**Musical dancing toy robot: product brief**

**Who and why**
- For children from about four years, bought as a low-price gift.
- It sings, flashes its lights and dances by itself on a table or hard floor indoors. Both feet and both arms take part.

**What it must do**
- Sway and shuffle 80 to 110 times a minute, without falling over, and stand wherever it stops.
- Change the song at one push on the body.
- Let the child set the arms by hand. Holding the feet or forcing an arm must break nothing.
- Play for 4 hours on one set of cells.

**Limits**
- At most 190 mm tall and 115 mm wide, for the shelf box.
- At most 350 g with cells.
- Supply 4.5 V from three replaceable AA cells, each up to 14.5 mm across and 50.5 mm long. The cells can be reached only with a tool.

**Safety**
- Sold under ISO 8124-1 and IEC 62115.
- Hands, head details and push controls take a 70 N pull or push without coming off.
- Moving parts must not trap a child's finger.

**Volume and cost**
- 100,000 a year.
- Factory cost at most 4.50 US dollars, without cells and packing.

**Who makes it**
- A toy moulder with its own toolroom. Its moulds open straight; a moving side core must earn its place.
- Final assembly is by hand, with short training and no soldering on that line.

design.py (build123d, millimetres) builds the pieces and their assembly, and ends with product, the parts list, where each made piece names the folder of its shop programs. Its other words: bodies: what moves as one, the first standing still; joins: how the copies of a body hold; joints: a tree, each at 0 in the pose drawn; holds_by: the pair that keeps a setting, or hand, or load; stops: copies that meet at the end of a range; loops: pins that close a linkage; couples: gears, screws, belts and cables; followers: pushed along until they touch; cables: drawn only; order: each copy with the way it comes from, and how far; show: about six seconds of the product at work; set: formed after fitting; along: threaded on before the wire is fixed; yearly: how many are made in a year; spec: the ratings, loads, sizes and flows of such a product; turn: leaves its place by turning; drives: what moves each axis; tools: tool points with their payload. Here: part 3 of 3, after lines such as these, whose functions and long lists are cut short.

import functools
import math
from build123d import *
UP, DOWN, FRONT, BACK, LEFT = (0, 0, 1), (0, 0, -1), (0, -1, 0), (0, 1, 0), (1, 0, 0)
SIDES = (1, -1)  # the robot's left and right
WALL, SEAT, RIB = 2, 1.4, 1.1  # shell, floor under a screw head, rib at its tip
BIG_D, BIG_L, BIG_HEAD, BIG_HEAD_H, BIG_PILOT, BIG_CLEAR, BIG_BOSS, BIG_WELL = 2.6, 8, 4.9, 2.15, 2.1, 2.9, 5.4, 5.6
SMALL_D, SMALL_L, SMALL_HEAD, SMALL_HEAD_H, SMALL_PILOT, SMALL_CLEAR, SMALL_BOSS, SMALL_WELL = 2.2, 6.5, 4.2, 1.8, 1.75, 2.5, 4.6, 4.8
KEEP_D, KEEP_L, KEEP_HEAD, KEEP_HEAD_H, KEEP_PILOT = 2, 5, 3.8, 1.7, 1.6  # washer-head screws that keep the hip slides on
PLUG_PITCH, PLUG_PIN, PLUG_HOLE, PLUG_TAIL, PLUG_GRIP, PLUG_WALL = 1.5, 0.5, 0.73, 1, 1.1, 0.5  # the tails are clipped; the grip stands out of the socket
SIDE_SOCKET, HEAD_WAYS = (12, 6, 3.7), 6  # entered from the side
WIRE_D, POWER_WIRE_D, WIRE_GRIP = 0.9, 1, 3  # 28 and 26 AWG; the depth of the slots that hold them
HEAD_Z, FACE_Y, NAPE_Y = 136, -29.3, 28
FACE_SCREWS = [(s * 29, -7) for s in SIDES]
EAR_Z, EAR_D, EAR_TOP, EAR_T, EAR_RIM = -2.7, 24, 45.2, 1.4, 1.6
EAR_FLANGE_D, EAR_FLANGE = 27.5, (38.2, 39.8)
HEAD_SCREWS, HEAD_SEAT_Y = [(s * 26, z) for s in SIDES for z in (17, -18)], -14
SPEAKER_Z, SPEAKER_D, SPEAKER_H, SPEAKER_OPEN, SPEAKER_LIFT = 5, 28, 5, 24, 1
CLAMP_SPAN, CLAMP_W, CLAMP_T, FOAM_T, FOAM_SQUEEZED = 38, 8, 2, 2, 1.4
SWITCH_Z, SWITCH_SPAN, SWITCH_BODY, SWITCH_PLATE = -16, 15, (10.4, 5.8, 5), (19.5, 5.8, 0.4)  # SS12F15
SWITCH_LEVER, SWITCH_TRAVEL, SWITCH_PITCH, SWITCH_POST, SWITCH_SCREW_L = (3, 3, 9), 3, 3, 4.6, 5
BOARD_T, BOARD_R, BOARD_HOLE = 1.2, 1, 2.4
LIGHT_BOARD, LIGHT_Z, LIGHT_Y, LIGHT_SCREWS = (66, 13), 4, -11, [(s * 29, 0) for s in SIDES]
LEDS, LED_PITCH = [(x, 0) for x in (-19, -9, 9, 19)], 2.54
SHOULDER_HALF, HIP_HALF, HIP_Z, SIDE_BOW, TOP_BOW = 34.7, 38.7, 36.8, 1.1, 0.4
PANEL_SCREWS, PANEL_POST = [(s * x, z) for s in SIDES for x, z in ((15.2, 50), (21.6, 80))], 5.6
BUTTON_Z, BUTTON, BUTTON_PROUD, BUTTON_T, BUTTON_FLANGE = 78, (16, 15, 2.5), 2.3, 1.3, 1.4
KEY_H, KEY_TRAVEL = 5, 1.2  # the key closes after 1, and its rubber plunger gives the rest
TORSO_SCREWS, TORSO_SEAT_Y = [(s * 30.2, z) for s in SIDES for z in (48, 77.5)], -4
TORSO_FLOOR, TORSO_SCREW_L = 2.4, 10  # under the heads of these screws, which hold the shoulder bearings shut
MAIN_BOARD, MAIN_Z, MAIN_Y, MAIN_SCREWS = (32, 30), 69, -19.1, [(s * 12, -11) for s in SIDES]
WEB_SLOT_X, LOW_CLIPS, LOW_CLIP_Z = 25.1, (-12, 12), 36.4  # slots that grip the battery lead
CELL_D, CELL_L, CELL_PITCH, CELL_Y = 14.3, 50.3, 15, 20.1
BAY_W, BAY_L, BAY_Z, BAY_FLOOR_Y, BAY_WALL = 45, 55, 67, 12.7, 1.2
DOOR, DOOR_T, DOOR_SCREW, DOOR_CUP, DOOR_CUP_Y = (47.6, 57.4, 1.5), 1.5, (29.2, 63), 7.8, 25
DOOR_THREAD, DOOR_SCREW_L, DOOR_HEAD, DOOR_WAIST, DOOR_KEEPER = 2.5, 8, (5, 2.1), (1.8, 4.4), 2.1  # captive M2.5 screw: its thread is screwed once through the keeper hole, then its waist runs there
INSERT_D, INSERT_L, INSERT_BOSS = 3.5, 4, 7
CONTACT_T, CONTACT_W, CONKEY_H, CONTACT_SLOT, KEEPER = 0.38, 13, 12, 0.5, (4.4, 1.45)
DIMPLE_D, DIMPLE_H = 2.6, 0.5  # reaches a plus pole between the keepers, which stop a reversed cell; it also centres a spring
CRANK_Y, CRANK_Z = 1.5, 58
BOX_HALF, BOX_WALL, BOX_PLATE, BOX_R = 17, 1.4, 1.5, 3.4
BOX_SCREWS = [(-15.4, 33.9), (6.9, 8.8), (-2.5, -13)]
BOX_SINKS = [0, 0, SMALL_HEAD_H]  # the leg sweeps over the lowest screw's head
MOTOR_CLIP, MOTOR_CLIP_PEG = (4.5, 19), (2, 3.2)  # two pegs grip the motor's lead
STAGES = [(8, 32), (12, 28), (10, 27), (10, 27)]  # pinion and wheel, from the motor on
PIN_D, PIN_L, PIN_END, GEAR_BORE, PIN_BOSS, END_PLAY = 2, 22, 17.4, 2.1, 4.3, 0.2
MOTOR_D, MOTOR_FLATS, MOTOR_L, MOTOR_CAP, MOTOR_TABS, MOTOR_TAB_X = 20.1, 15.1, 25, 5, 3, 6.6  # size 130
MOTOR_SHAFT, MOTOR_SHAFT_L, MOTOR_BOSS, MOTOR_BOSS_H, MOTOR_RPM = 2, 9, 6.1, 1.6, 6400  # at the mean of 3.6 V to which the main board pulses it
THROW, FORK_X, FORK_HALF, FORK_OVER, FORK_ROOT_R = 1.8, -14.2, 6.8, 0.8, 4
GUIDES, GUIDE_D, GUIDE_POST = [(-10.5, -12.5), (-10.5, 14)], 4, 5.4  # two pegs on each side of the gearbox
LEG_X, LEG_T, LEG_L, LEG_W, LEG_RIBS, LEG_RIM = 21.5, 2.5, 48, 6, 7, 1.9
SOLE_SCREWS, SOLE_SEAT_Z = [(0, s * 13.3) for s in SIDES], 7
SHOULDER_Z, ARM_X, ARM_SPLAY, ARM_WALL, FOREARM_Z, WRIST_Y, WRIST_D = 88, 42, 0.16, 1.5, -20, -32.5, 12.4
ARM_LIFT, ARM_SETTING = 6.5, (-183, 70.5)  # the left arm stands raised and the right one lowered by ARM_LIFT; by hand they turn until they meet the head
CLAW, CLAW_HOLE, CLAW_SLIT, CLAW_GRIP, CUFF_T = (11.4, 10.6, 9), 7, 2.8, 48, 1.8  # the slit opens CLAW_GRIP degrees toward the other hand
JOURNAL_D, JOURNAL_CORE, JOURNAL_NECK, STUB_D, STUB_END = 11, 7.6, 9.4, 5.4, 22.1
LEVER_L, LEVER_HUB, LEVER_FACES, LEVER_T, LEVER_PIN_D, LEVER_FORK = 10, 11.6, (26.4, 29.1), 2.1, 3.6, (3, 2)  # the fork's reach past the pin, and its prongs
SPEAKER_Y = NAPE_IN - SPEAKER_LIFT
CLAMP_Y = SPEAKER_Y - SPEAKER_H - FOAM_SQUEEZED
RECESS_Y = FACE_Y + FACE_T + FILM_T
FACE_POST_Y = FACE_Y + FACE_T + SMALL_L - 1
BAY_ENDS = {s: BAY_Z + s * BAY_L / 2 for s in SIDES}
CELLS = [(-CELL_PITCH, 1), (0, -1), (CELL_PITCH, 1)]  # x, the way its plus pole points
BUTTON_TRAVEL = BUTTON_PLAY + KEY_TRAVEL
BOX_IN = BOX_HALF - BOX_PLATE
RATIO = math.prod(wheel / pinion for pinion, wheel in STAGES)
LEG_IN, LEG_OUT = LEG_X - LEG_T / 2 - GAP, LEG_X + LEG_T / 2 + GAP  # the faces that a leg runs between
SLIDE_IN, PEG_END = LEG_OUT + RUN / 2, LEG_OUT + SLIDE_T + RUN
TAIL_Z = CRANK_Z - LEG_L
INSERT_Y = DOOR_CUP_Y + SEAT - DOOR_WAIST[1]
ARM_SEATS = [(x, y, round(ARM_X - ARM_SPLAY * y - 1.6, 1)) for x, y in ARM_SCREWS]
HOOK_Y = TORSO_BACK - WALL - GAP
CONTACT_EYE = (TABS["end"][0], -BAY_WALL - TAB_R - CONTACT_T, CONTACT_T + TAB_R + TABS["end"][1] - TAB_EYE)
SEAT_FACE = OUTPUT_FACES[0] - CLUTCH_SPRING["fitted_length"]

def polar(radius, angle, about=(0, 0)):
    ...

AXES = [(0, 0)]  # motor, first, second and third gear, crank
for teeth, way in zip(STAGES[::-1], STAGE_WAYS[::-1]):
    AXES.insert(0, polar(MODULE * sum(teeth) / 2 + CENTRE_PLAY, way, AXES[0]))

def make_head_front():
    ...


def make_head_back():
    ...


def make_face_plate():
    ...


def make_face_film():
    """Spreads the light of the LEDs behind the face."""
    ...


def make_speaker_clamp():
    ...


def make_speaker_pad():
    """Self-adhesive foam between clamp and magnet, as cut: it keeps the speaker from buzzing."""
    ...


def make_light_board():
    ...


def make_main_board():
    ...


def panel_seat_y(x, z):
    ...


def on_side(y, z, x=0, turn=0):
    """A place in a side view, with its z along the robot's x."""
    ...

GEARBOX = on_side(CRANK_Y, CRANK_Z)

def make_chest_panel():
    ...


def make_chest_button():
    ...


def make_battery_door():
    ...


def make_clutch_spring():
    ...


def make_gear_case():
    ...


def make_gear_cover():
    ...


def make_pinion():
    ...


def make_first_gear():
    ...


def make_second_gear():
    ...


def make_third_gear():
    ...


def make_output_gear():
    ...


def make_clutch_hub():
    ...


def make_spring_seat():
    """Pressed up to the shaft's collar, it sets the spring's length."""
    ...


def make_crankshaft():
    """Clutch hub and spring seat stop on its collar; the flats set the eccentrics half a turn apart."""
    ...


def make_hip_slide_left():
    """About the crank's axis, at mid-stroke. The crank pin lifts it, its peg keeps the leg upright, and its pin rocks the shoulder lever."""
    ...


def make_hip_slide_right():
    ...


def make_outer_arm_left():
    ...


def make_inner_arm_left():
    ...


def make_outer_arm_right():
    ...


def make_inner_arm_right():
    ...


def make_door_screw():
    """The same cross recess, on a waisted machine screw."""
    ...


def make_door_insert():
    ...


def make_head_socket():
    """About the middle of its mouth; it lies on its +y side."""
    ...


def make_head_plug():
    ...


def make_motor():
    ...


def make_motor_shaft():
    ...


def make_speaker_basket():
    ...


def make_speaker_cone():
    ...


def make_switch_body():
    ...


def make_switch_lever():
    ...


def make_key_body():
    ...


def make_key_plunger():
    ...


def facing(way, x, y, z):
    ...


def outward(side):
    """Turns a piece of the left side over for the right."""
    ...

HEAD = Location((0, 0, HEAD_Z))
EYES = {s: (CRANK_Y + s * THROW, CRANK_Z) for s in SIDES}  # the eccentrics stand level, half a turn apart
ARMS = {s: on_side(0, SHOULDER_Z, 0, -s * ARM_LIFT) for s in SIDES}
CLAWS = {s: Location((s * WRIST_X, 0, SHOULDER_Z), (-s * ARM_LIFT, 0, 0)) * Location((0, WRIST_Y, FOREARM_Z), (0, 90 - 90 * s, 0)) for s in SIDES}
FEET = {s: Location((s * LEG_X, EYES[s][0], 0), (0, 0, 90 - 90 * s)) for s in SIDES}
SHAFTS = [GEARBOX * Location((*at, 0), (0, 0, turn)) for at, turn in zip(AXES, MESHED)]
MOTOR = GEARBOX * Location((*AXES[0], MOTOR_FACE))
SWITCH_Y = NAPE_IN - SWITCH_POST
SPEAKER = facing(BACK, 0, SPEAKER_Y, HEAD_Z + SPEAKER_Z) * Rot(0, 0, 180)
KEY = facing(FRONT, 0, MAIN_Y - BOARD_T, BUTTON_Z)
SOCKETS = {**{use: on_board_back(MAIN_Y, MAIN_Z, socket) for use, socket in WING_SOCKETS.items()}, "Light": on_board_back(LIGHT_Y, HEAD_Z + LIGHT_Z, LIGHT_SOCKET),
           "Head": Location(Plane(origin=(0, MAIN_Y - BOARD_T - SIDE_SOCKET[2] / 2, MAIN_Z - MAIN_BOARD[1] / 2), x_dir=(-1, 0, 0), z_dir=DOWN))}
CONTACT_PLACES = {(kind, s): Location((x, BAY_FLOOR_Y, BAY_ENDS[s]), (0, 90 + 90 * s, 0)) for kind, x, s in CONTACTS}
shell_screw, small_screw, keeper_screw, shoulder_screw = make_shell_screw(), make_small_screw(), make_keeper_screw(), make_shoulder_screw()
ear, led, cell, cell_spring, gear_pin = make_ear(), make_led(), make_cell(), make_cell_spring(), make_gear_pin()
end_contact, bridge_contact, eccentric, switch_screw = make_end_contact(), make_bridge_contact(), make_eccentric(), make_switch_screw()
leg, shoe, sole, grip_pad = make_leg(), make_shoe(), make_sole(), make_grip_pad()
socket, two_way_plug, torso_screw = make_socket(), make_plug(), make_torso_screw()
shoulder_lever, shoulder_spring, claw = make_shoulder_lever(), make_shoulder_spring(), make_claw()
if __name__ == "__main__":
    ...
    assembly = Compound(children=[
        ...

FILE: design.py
        Location() * make_chest_panel(),  # Chest panel-1
        *[facing(BACK, x, panel_seat_y(x, z) + SEAT, z) * small_screw for x, z in PANEL_SCREWS],  # Panel screw
        Location() * make_chest_button(),  # Chest button-1
        facing(FRONT, 0, MAIN_Y, MAIN_Z) * make_main_board(),  # Main board-1
        KEY * make_key_body(),  # Key body-1
        KEY * make_key_plunger(),  # Key plunger-1
        *[facing(BACK, x, MAIN_Y, MAIN_Z + z) * small_screw for x, z in MAIN_SCREWS],  # Board screw
        SOCKETS["Battery"] * socket,  # Battery socket-1
        SOCKETS["Battery"] * two_way_plug,  # Battery plug-1
        SOCKETS["Motor"] * socket,  # Motor socket-1
        SOCKETS["Motor"] * two_way_plug,  # Motor plug-1
        SOCKETS["Head"] * make_head_socket(),  # Head socket-1
        SOCKETS["Head"] * make_head_plug(),  # Head plug-1
        *[CONTACT_PLACES["end", s] * end_contact for s in SIDES],  # End contact
        *[CONTACT_PLACES["bridge", s] * bridge_contact for s in SIDES],  # Bridge contact
        *[facing((0, 0, s), x, CELL_Y, BAY_ENDS[-s] + s * CONTACT_T) * cell_spring for x, s in CELLS],  # Cell spring
        *[facing((0, 0, s), x, CELL_Y, BAY_ENDS[s] - s * (CONTACT_T + DIMPLE_H + CELL_L)) * cell for x, s in CELLS],  # Cell
        Location() * make_battery_door(),  # Battery door-1
        facing(BACK, DOOR_SCREW[0], DOOR_CUP_Y + SEAT, DOOR_SCREW[1]) * make_door_screw(),  # Door screw-1
        facing(BACK, DOOR_SCREW[0], INSERT_Y, DOOR_SCREW[1]) * make_door_insert(),  # Door insert-1
        HEAD * make_head_front(),  # Head front-1
        HEAD * make_head_back(),  # Head back-1
        *[facing(BACK, x, HEAD_SEAT_Y + SEAT, HEAD_Z + z) * shell_screw for x, z in HEAD_SCREWS],  # Head screw
        HEAD * make_face_plate(),  # Face plate-1
        facing(FRONT, 0, RECESS_Y, HEAD_Z) * make_face_film(),  # Face film-1
        *[facing(BACK, x, FACE_POST_Y + SEAT, HEAD_Z + z) * small_screw for x, z in FACE_SCREWS],  # Face screw
        *[on_side(0, HEAD_Z + EAR_Z, s * EAR_FLANGE[0]) * outward(s) * ear for s in SIDES],  # Ear
        facing(FRONT, 0, LIGHT_Y, HEAD_Z + LIGHT_Z) * make_light_board(),  # Light board-1
        *[facing(FRONT, x, LIGHT_Y - BOARD_T, HEAD_Z + LIGHT_Z + z) * led for x, z in LEDS],  # LED
        *[facing(BACK, x, LIGHT_Y, HEAD_Z + LIGHT_Z + z) * small_screw for x, z in LIGHT_SCREWS],  # Board screw
        SOCKETS["Light"] * socket,  # Light socket-1
        SOCKETS["Light"] * two_way_plug,  # Light plug-1
        SPEAKER * make_speaker_basket(),  # Speaker basket-1
        SPEAKER * make_speaker_cone(),  # Speaker cone-1
        facing(FRONT, 0, CLAMP_Y, HEAD_Z + SPEAKER_Z) * make_speaker_clamp(),  # Speaker clamp-1
        facing(BACK, 0, CLAMP_Y, HEAD_Z + SPEAKER_Z) * make_speaker_pad(),  # Speaker pad-1
        *[facing(FRONT, s * CLAMP_SPAN / 2, CLAMP_Y - CLAMP_T, HEAD_Z + SPEAKER_Z) * small_screw for s in SIDES],  # Clamp screw
        facing(BACK, 0, SWITCH_Y, HEAD_Z + SWITCH_Z) * make_switch_body(),  # Switch body-1
        facing(BACK, -SWITCH_TRAVEL / 2, SWITCH_Y, HEAD_Z + SWITCH_Z) * make_switch_lever(),  # Switch lever-1
        *[facing(FRONT, s * SWITCH_SPAN / 2, SWITCH_Y - SWITCH_PLATE[2], HEAD_Z + SWITCH_Z) * switch_screw for s in SIDES],  # Switch screw
        GEARBOX * make_gear_case(),  # Gear case-1
        GEARBOX * make_gear_cover(),  # Gear cover-1
        *[GEARBOX * Pos(*at, BOX_HALF - sink) * small_screw for at, sink in zip(BOX_SCREWS, BOX_SINKS)],  # Cover screw
        MOTOR * make_motor(),  # Motor-1
        MOTOR * make_motor_shaft(),  # Motor shaft-1
        SHAFTS[0] * make_pinion(),  # Pinion-1
        *[GEARBOX * Pos(*at, PIN_END - PIN_L) * gear_pin for at in AXES[1:4]],  # Gear pin
        SHAFTS[1] * make_first_gear(),  # First gear-1
        SHAFTS[2] * make_second_gear(),  # Second gear-1
        SHAFTS[3] * make_third_gear(),  # Third gear-1
        GEARBOX * make_output_gear(),  # Output gear-1
        GEARBOX * make_clutch_hub(),  # Clutch hub-1
        GEARBOX * Pos(0, 0, SEAT_FACE) * make_clutch_spring(),  # Clutch spring-1
        GEARBOX * make_spring_seat(),  # Spring seat-1
        GEARBOX * make_crankshaft(),  # Crankshaft-1
        *[GEARBOX * Rot(0, 0, 90 - 90 * s) * outward(s) * eccentric for s in SIDES],  # Eccentric
        *[on_side(*EYES[s], s * LEG_X) * leg for s in SIDES],  # Leg
        GEARBOX * make_hip_slide_left(),  # Hip slide left-1
        GEARBOX * make_hip_slide_right(),  # Hip slide right-1
        *[GEARBOX * Pos(*at, s * PEG_END) * outward(s) * keeper_screw for s in SIDES for at in GUIDES],  # Guide screw
        *[on_side(*EYES[s], s * PEG_END) * outward(s) * keeper_screw for s in SIDES],  # Crank screw
        *[FEET[s] * shoe for s in SIDES],  # Shoe
        *[FEET[s] * sole for s in SIDES],  # Sole
        *[FEET[s] * facing(DOWN, x, y, SOLE_SEAT_Z - SEAT) * shell_screw for s in SIDES for x, y in SOLE_SCREWS],  # Sole screw
        *[FEET[s] * facing(DOWN, 0, 0, TAIL_Z - SEAT) * shell_screw for s in SIDES],  # Foot screw
        *[FEET[s] * Rot(0, 0, turn) * grip_pad for s in SIDES for turn in (0, 180)],  # Grip pad
        *[on_side(0, SHOULDER_Z) * outward(s) * shoulder_lever for s in SIDES],  # Shoulder lever
        *[ARMS[s] * outward(s) * Pos(0, 0, STUB_END) * shoulder_spring for s in SIDES],  # Shoulder spring
        *[ARMS[s] * Pos(0, 0, s * STUB_END) * outward(-s) * shoulder_screw for s in SIDES],  # Shoulder screw
        ARMS[1] * make_inner_arm_left(),  # Inner arm left-1
        ARMS[1] * make_outer_arm_left(),  # Outer arm left-1
        ARMS[-1] * make_inner_arm_right(),  # Inner arm right-1
        ARMS[-1] * make_outer_arm_right(),  # Outer arm right-1
        *[ARMS[s] * Pos(x, y, s * (z - SEAT)) * outward(-s) * small_screw for s in SIDES for x, y, z in ARM_SEATS],  # Arm screw
        *[CLAWS[s] * claw for s in SIDES],  # Claw
    ])


# ---------------------------------------------------------------- the product

WHITE, GREY, NATURAL, BLACK = "#f6f5fa plastic", "#83878b plastic", "#ece8dc plastic", "black plastic"
MOULDED = {
    ("ABS", WHITE): ["Torso front", "Torso back", "Chest button", "Battery door", "Head front", "Head back", "Shoe", "Sole"],
    ("PC", WHITE): ["Inner arm left", "Outer arm left", "Inner arm right", "Outer arm right"],
    ("ABS", GREY): ["Chest panel"],
    ("acetal (POM)", GREY): ["Leg"],
    ("PC", "#a4a7ac plastic"): ["Claw"],
    ("ABS", "#c6c8ca plastic"): ["Ear"],
    ("ABS", NATURAL): ["Gear case", "Gear cover"],
    ("ABS", BLACK): ["Speaker clamp"],
    ("PC", "#1f30b4 plastic"): ["Face plate"],
    ("acetal (POM)", "white plastic"): ["Pinion", "First gear", "Second gear", "Third gear", "Output gear", "Clutch hub", "Spring seat", "Eccentric", "Shoulder lever"],
    ("PA6", NATURAL): ["Hip slide left", "Hip slide right"],
    ("TPE", "light grey rubber"): ["Grip pad"],
}
OTHERWISE_MADE = {
    ("PET", "white plastic"): ["Face film"],
    ("foam", "black foam"): ["Speaker pad"],
    ("steel DC01", "nickel"): ["End contact", "Bridge contact"],
    ("spring steel", "nickel"): ["Cell spring"],
    ("stainless steel 304", "stainless steel"): ["Clutch spring", "Shoulder spring"],
    ("cold-heading steel C10C", "nickel"): ["Crankshaft"],
    ("FR4", "green"): ["Main board", "Light board"],
}
MOTOR_NAME, SPEAKER_NAME = "small brushed DC motor 130, 6 V, 12500 rpm", "mylar speaker 28 mm, 8 ohm, 0.5 W"
SWITCH_NAME, KEY_NAME = "slide switch SS12F15 with mounting ears, SPDT, 50 V 0.5 A", "long-travel tactile switch 6 x 6 x 5 with rubber plunger, surface mount, closes at 1 mm, 1.6 N"


def washer_head(d, length):
    return {"bought": f"washer-head tapping screw PWA {d}x{length}", "material": "steel", "finish": "zinc steel",
            "threads": [{"male": True, "d": d, "pitch": -0.45 * d, "from": [0, 0, 0], "to": [0, 0, -length]}]}


def copies(name, *numbers):
    return [f"{name}-{k}" for k in numbers]


def put(names, way, travel):
    return {"put": [names] if isinstance(names, str) else names, "from": way, "travel": travel}


def hinge(name, on, moves, y, z, x=0, **more):
    return {"name": name, "type": "hinge", "on": on, "moves": moves, "at": [x, y, z], "axis": LEFT, **more}


def wire(colour, d, *points):
    ways = [(Vector(points[min(k + 1, len(points) - 1)]) - Vector(p)).normalized() + (Vector(p) - Vector(points[max(k - 1, 0)])).normalized()
            if 0 < k < len(points) - 1 else Vector(points[1]) - Vector(p) if k == 0 else Vector(p) - Vector(points[-2]) for k, p in enumerate(points)]
    return {"d": d, "finish": f"{colour} plastic", "through": [["torso", list(p), list(way.normalized())] for p, way in zip(points, ways)]}


def out_of_plug(use, way, ways=2):
    """A wire's end in its plug, and a point just outside. The ways count from 0."""
    return [tuple((SOCKETS[use] * Pos((ways - 1) * PLUG_PITCH / 2 - way * PLUG_PITCH, 0, z)).position) for z in (PLUG_GRIP / 2, PLUG_GRIP + 1.5)]


def up_the_neck(way):
    """From the head's plug round the board's edge, then shut in between board and gearbox, and over the gearbox into the head."""
    start = out_of_plug("Head", way, HEAD_WAYS)
    x, beside, neck = start[0][0], way - 14.4, way - 8
    return [*start, (x, -23, 47.5), (x, -20.3, 44.6), (x, -17.6, 46.6), (x, -18.1, 51), (x, -18.1, 58), (beside, -18.1, 73), (beside, -18.1, 82), (beside, -18, 90.5),
            (beside + 0.3, -16.8, 94.4), (beside + 1.6, -13.6, 95.9), (neck - 2, -9.5, 95.9), (neck - 0.6, -6.3, 96.4), (neck, -3.6, 100), (neck, -3.2, 107)]


def motor_lead(side):
    """From a terminal through the clip, over the leg and out to the plug."""
    x, y, z = -BOX_HALF - 1.3 + 0.5 * side, CRANK_Y + MOTOR_CLIP[0], CRANK_Z + MOTOR_CLIP[1]
    terminal = (-BOX_IN - MOTOR_TABS + 0.5, CRANK_Y + AXES[0][0] + side * MOTOR_TAB_X, CRANK_Z + AXES[0][1])
    end = out_of_plug("Motor", (1 - side) // 2)[::-1]
    high = end[0][2]
    return [terminal, *([] if side > 0 else [(x, -3, 82.2), (x, 3, 81.8)]), (x, y, z + 2), (x, y, z - 2), (x - 3.5, y, high + 3.2), (-26, y - 1, high + 2.8), (-29, 0, high + 1.4), (-29, -6, high + 0.2), *end]


def battery_lead(side):
    """From an end contact through the slots of the back shell, round a loop outside the fence that lets the shell be lifted, to the plug."""
    eye = tuple((CONTACT_PLACES["end", side] * Pos(*CONTACT_EYE)).position)
    y, x, z = BAY_FLOOR_Y - BAY_WALL + WIRE_GRIP - 1, 32.6 + 0.6 * side, TORSO_SCREWS[(1 + side) // 2][1]
    held = [(22, 10.3, 92), (WEB_SLOT_X, 11.5, 89)] if side > 0 else [(-19, 10.2, 39), (-16.8, 12, LOW_CLIP_Z + 0.2), *[(u + v, y, LOW_CLIP_Z) for u in LOW_CLIPS for v in (-2, 2)], (22, y, 37), (WEB_SLOT_X, y, 41)]
    return [eye, *held, *[(WEB_SLOT_X, y, z + side * v) for v in (3, -3)], *([(26, 13, 71)] if side > 0 else [(WEB_SLOT_X, y, 62), (26, 13, 66)]), (29.5, 13, 68.2 + 0.7 * side),
            (x, 13, 65), (x, 12.5, 58), (x, 9, 54.5), (x, 5.5, 58), (x, 5, 66), (x, 2, 69), (x, -1, 66), (x, -1.5, 58), (x, -4.8, 54.5), (x, -8, 58), (x - 0.5, -6.8, 63.5), (30.5, -7.5, 67.5 + 0.75 * side),
            *out_of_plug("Battery", (1 - side) // 2)[::-1]]


LIMBS = [("left", 1, 1), ("right", -1, 2)]  # name, side, number of its copies
TRAIN = [("motor", "Pinion-1"), ("first gear", "First gear-1"), ("second gear", "Second gear-1"), ("third gear", "Third gear-1"), ("crank", "Output gear-1")]
SETTING = {s: [end - s * ARM_LIFT for end in ARM_SETTING] for s in SIDES}
SWITCH_PINS = [(k * SWITCH_PITCH, SWITCH_Y - SWITCH_BODY[2] - 3, HEAD_Z + SWITCH_Z) for k in (0, 1)]
SPEAKER_PADS = [(s * 1.4, SPEAKER_Y - 3.9, HEAD_Z + SPEAKER_Z - 8.9) for s in SIDES]

product = {
    "name": "Singing and dancing toy robot",
    "yearly": 100000,

    "pieces": {
        **{name: {"folder": name.lower().replace(" ", "_"), "material": material, "finish": finish, **({"set": True} if name.endswith("contact") else {})}
           for (material, finish), names in {**MOULDED, **OTHERWISE_MADE}.items() for name in names},
        "Torso screw": {"bought": f"TAPPING {BIG_D}x{TORSO_SCREW_L}"},
        **{f"{use} screw": {"bought": f"TAPPING {BIG_D}x{BIG_L}"} for use in ("Head", "Sole", "Foot")},
        **{f"{use} screw": {"bought": f"TAPPING {SMALL_D}x{SMALL_L}"} for use in ("Panel", "Board", "Face", "Clamp", "Cover", "Arm")},
        "Switch screw": {"bought": f"TAPPING {SMALL_D}x{SWITCH_SCREW_L}"},
        "Guide screw": washer_head(KEEP_D, KEEP_L),
        "Crank screw": washer_head(KEEP_D, KEEP_L),
        "Door screw": {"bought": f"captive pan-head screw M{DOOR_THREAD}x{DOOR_SCREW_L} with waisted shank", "material": "steel", "finish": "zinc steel",
                       "threads": [{"male": True, "d": DOOR_THREAD, "pitch": 0.45, "from": [0, 0, -DOOR_WAIST[1]], "to": [0, 0, -DOOR_SCREW_L]}]},
        "Door insert": {"bought": f"INSERT M{DOOR_THREAD}x{INSERT_L}"},
        **{f"{use} {part}": {"bought": name, "material": "pa6", "finish": NATURAL} for use in SOCKETS for part, name in (
            ("socket", "JST ZH header S6B-ZR-SM4A, 6 ways, 50 V 1 A" if use == "Head" else "JST ZH header B2B-ZR, 2 ways, 50 V 1 A"),
            ("plug", f"JST ZH crimp housing ZHR-{HEAD_WAYS if use == 'Head' else 2}, keyed, 50 V 1 A"))},
        "Shoulder screw": washer_head(BIG_D, BIG_L),
        "Gear pin": {"bought": f"ISO2338 {PIN_D}x{PIN_L}"},
        "Cell": {"bought": "CELL AA", "grams": 23},
        "LED": {"bought": "LED 5"},
        "Motor": {"bought": MOTOR_NAME, "material": "steel", "finish": "zinc steel", "grams": 16.6},
        "Motor shaft": {"bought": MOTOR_NAME, "material": "steel", "finish": "steel", "grams": 0.27},
        "Speaker basket": {"bought": SPEAKER_NAME, "material": "zinc steel", "finish": "zinc steel", "grams": 5.2},
        "Speaker cone": {"bought": SPEAKER_NAME, "material": "polyester film", "finish": "black", "grams": 0.25},
        "Switch body": {"bought": SWITCH_NAME, "material": "zinc steel", "finish": "zinc steel", "grams": 0.9},
        "Switch lever": {"bought": SWITCH_NAME, "material": "pom", "finish": BLACK, "grams": 0.14},
        "Key body": {"bought": KEY_NAME, "material": "pa6", "finish": BLACK, "grams": 0.25},
        "Key plunger": {"bought": KEY_NAME, "material": "silicone", "finish": "grey rubber", "grams": 0.025},
    },
    "bodies": {
        "torso": ["Torso front-1"],
        "motor": ["Motor shaft-1", "Pinion-1"],
        **{name: [gear] for name, gear in TRAIN[1:4]},
        "crank": ["Crankshaft-1", "Clutch hub-1", "Output gear-1", "Clutch spring-1", "Spring seat-1", *copies("Eccentric", 1, 2), *copies("Crank screw", 1, 2)],
        **{f"{side} {name}": members for side, s, k in LIMBS for name, members in {
            "leg": [f"Leg-{k}", f"Shoe-{k}", f"Sole-{k}", f"Foot screw-{k}", *copies("Sole screw", 2 * k - 1, 2 * k), *copies("Grip pad", 2 * k - 1, 2 * k)],
            "slide": [f"Hip slide {side}-1"],
            "lever": [f"Shoulder lever-{k}"],
            "arm": [f"Inner arm {side}-1", f"Outer arm {side}-1", f"Claw-{k}", *copies("Arm screw", 2 * k - 1, 2 * k), f"Shoulder screw-{k}", f"Shoulder spring-{k}"]}.items()},
        "switch": ["Switch lever-1"],
        "button": ["Chest button-1"],
        "key": ["Key plunger-1"],
    },
    "joins": [
        ["Pinion-1", "Motor shaft-1", "press"],
        *[[name, "Crankshaft-1", "press"] for name in ("Clutch hub-1", "Spring seat-1", "Eccentric-1", "Eccentric-2")],  # on knurls and flats
        ["Door insert-1", "Torso back-1", "press"],  # heat-set
        *[join for use in SOCKETS for join in ([f"{use} socket-1", "Light board-1" if use == "Light" else "Main board-1", "solder"], [f"{use} plug-1", f"{use} socket-1", "press"])],
        *[[f"{kind} contact-{k}", "Torso back-1", "stake"] for kind in ("End", "Bridge") for k in (1, 2)],
        *[[f"Cell spring-{k + 1}", plate, "solder"] for k, plate in enumerate(("End contact-2", "Bridge contact-1", "Bridge contact-2"))],
        *[[name, "Light board-1", "solder"] for name in copies("LED", 1, 2, 3, 4)],
        ["Key body-1", "Main board-1", "solder"],
        ["Speaker pad-1", "Speaker clamp-1", "glue"],
        *[[f"Outer arm {side}-1", f"Inner arm {side}-1", "glue"] for side, s, k in LIMBS],  # solvent cement on the seam and the spigot, clamped by the two screws
    ],
    "joints": [
        *[hinge(name, "torso", name, CRANK_Y + y, CRANK_Z + z) for (name, gear), (y, z) in zip(TRAIN, AXES)],
        *[joint for side, s, k in LIMBS for joint in (
            hinge(f"{side} hip", "crank", f"{side} leg", *EYES[s], s * LEG_X),
            {"name": f"{side} slide", "type": "slide", "on": "torso", "moves": f"{side} slide", "at": [s * (LEG_OUT + PEG_END) / 2, CRANK_Y + GUIDES[0][0], CRANK_Z], "axis": UP, "range": [-THROW, THROW]},
            hinge(f"{side} shoulder", "torso", f"{side} lever", 0, SHOULDER_Z, s * SHOULDER_HALF),
            hinge(f"{side} arm setting", f"{side} lever", f"{side} arm", 0, SHOULDER_Z, s * sum(LEVER_FACES) / 2, axis=(-1, 0, 0), range=SETTING[s],
                  holds_by=[f"Shoulder lever-{k}", f"Inner arm {side}-1"]))],
        {"name": "switch", "type": "slide", "on": "torso", "moves": "switch", "at": [0, SWITCH_Y, HEAD_Z + SWITCH_Z], "axis": LEFT, "range": [0, SWITCH_TRAVEL],
         "holds_by": ["Switch lever-1", "Switch body-1"]},
        {"name": "button", "type": "slide", "on": "torso", "moves": "button", "at": [0, MAIN_Y - BOARD_T - KEY_H, BUTTON_Z], "axis": BACK, "range": [0, BUTTON_TRAVEL],
         "holds_by": "hand"},  # the key's spring lifts it by the key's own travel, and it lies loose in its play
        {"name": "key", "type": "slide", "on": "torso", "moves": "key", "at": [0, MAIN_Y - BOARD_T - KEY_H, BUTTON_Z], "axis": BACK, "range": [0, KEY_TRAVEL],
         "holds_by": ["Key plunger-1", "Key body-1"]},
    ],
    "stops": [
        *[{"joint": f"{side} arm setting", "at": end, "between": [f"Inner arm {side}-1", f"Head {half}-1"]} for side, s, k in LIMBS for end, half in zip(SETTING[s], ("back", "front"))],
        *[{"joint": "switch", "at": end, "between": ["Switch lever-1", "Switch body-1"]} for end in (0, SWITCH_TRAVEL)],
        {"joint": "button", "at": 0, "between": ["Chest button-1", "Chest panel-1"]},
        {"joint": "button", "at": BUTTON_TRAVEL, "between": ["Chest button-1", "Main board-1"]},
        {"joint": "key", "at": KEY_TRAVEL, "between": ["Key plunger-1", "Key body-1"]},
    ],
    "followers": [{"joint": "key", "between": ["Key plunger-1", "Chest button-1"], "toward": -1}],
    "loops": [{"between": bodies, "type": "slot", "at": at, "axis": LEFT, "along": BACK} for side, s, k in LIMBS for bodies, at in (
        ([f"{side} slide", "crank"], [s * (LEG_OUT + PEG_END) / 2, *EYES[s]]),
        ([f"{side} leg", f"{side} slide"], [s * LEG_X, CRANK_Y + FORK_X, CRANK_Z]),
        ([f"{side} lever", f"{side} slide"], [s * (LEVER_FACES[0] + LEVER_T / 2), -LEVER_L, SHOULDER_Z]))],
    "couples": [{"follows": fast[0], "drive": slow[0], "ratio": -wheel / pinion, "between": [fast[1], slow[1]]}
                for fast, slow, (pinion, wheel) in list(zip(TRAIN, TRAIN[1:], STAGES))[::-1]],
    "tools": [{"on": f"Claw-{k}", "at": list((CLAWS[s] * Pos(0, -CUFF_T - CLAW[1] / 2, 0)).position), "payload_kg": 0} for side, s, k in LIMBS],  # the claws carry nothing
    "drives": [{"joint": "crank", "by": ["Motor-1", "Motor shaft-1"], "rated": 0.023, "peak": 0.07, "speed": round(6 * MOTOR_RPM / RATIO)}],
    # One rail: 4.5 V from three AA cells, 0.3 A mean, 0.9 A with the motor stalled. Battery plug J1, the fuse F1, the slide switch (the only stop) on the head's plug J3, then Q4 against reversed cells.
    # Motor: transistor Q1, pulsed to a mean of 3.6 V, with diode D1, plug J2, yellow and blue wires. Lights, 35 mA: transistor Q2, J3, green and orange wires, a plug on the light board.
    # Speaker, 80 mA: transistor Q3, J3, white wires. Chest key: on the main board. There are no brakes, encoders or sensors.
    # No wire crosses a joint, and each is drawn at its whole length.
    "cables": [
        wire("red", POWER_WIRE_D, *battery_lead(1)),
        wire("black", POWER_WIRE_D, *battery_lead(-1)),
        wire("yellow", POWER_WIRE_D, *motor_lead(1)),
        wire("blue", POWER_WIRE_D, *motor_lead(-1)),
        wire("green", WIRE_D, *up_the_neck(0), (-8, 2, 122), (-5, 6, 132), (-1.5, 1, 136), *out_of_plug("Light", 1)[::-1]),
        wire("orange", WIRE_D, *up_the_neck(1), (-6.5, 2, 122), (-3.5, 6.5, 131), (0.5, 1, 136), *out_of_plug("Light", 0)[::-1]),
        wire("white", WIRE_D, *up_the_neck(2), (-5.5, 0, 118), (-3.5, 10, 127), SPEAKER_PADS[1]),
        wire("white", WIRE_D, *up_the_neck(3), (-4.2, 0, 117), (-0.5, 10, 127), SPEAKER_PADS[0]),
        wire("red", WIRE_D, *up_the_neck(4), (-3, -1, 114), (-0.5, 6, 119.5), SWITCH_PINS[0]),
        wire("red", WIRE_D, *up_the_neck(5), (-1.5, -1, 114), (2.5, 6, 119.5), SWITCH_PINS[1]),
    ],
    # The front shell lies on its face in a nest, which also bears the head and the claws until the back is screwed on.
    # Leads are soldered to motor, speaker, switch and contacts in their groups; on the line they are only plugged in.
    "order": [
        {"put": ["Torso front-1"]},
        put("Chest panel-1", FRONT, 25),
        put(copies("Panel screw", 1, 2, 3, 4), BACK, 30),
        put("Chest button-1", BACK, 35),
        {"group": "main board", "steps": [{"put": ["Main board-1"]}, put(["Key body-1", "Key plunger-1"], FRONT, 10), put("Head socket-1", FRONT, 10), put(["Battery socket-1", "Motor socket-1"], BACK, 10)]},
        put("@main board", BACK, 30),
        put(copies("Board screw", 1, 2), BACK, 30),
        {"group": "light board", "steps": [{"put": ["Light board-1"]}, put(copies("LED", 1, 2, 3, 4), FRONT, 10), put("Light socket-1", BACK, 10)]},
        {"group": "clamp", "steps": [{"put": ["Speaker clamp-1"]}, put("Speaker pad-1", BACK, 5)]},
        {"group": "head back", "steps": [{"put": ["Head back-1"]}, *[put(names, FRONT, 45) for names in (
            ["Speaker basket-1", "Speaker cone-1"], "@clamp", copies("Clamp screw", 1, 2), ["Switch body-1", "Switch lever-1"], copies("Switch screw", 1, 2))]]},
        {"group": "head", "steps": [{"put": ["Head front-1"]}, put("Face film-1", FRONT, 10), put("Face plate-1", FRONT, 15), *[put(names, BACK, 45) for names in (
            copies("Face screw", 1, 2), "@light board", copies("Board screw", 3, 4), copies("Ear", 1, 2), "Light plug-1", "@head back", copies("Head screw", 1, 2, 3, 4))]]},
        put("@head", BACK, 60),
        {"put": ["Head plug-1"], "path": [[0, 0, -6], [0, 30, 0]]},
        {"group": "crank", "steps": [{"put": ["Crankshaft-1"]}, put("Clutch hub-1", LEFT, 30),
                                     *[put(name, (-1, 0, 0), 30) for name in ("Output gear-1", "Clutch spring-1", "Spring seat-1")]]},
        {"group": "motor", "steps": [{"put": ["Motor-1", "Motor shaft-1"]}, put("Pinion-1", LEFT, 12)]},
        {"group": "drive", "steps": [
            {"put": ["Gear case-1"]},
            *[put(names, LEFT, 45) for names in (copies("Gear pin", 1, 2, 3), "@crank", "@motor", "Third gear-1", "Second gear-1", "First gear-1", "Gear cover-1", copies("Cover screw", 1, 2, 3))],
            *[put(names, (s, 0, 0), 30) for side, s, k in LIMBS for names in (f"Eccentric-{k}", f"Leg-{k}", f"Hip slide {side}-1", [*copies("Guide screw", 2 * k - 1, 2 * k), f"Crank screw-{k}"])]]},
        put("@drive", BACK, 60),
        put("Motor plug-1", BACK, 30),
        *[step for side, s, k in LIMBS for step in (
            {"group": f"{side} arm", "steps": [{"put": [f"Inner arm {side}-1"]}, put(f"Claw-{k}", (s, 0, 0), 15), put(f"Outer arm {side}-1", (s, 0, 0), 15), put(copies("Arm screw", 2 * k - 1, 2 * k), (-s, 0, 0), 20),
                                               *[put(f"{name}-{k}", (-s, 0, 0), 20) for name in ("Shoulder lever", "Shoulder spring", "Shoulder screw")]]},
            put(f"@{side} arm", BACK, 70))],
        *[{"group": f"contact {k + 1}", "steps": [{"put": [plate]}, put(f"Cell spring-{k + 1}", (0, 0, s), 8)]}
          for k, (plate, (x, s)) in enumerate(zip(("End contact-2", "Bridge contact-1", "Bridge contact-2"), CELLS))],
        {"group": "torso back", "steps": [{"put": ["Torso back-1"]}, *[put(name, BACK, 25) for name in ("Door insert-1", "End contact-1", "@contact 1", "@contact 2", "@contact 3")]]},
        put("Battery plug-1", BACK, 30),
        put("@torso back", BACK, 45),
        put(copies("Torso screw", 1, 2, 3, 4), BACK, 45),
        *[step for side, s, k in LIMBS for step in (
            {"group": f"{side} foot", "steps": [{"put": [f"Sole-{k}"]}, put(copies("Grip pad", 2 * k - 1, 2 * k), UP, 25), put(f"Shoe-{k}", UP, 25), put(copies("Sole screw", 2 * k - 1, 2 * k), DOWN, 15)]},
            put(f"@{side} foot", DOWN, 25), put(f"Foot screw-{k}", DOWN, 20))],
        put(copies("Cell", 1, 2, 3), BACK, 25),
        {"put": ["Battery door-1"], "turn": {"at": [-DOOR[0] / 2, HOOK_Y, BAY_Z], "axis": UP, "angle": 10}, "path": [[*polar(2.5, 10), 0], [0, 20, 0]]},
        put("Door screw-1", BACK, 15),
    ],
    "show": [{"move": {"switch": SWITCH_TRAVEL}, "seconds": 0.4}, {"light": True, "seconds": 0.2}, {"move": {"crank": 4 * 360}, "seconds": 2.6, "steady": True},
             {"move": {"button": BUTTON_TRAVEL}, "seconds": 0.15}, {"move": {"button": 0, "left arm setting": 40}, "seconds": 0.5},
             {"move": {"crank": 7 * 360}, "seconds": 1.95, "steady": True}, {"move": {"left arm setting": 0}, "seconds": 0.4}],
    "spec": {"size": [102, None, 170], "grams": 270, "volts": 4.5, "watts": 1.4, "run_hours": 4,
             "loads": [{"on": name, "newtons": 70, "way": way} for name, way in (("Claw-1", FRONT), ("Claw-1", LEFT), ("Ear-1", LEFT), ("Chest button-1", FRONT), ("Chest button-1", BACK))]},  # a child's pull or push
}
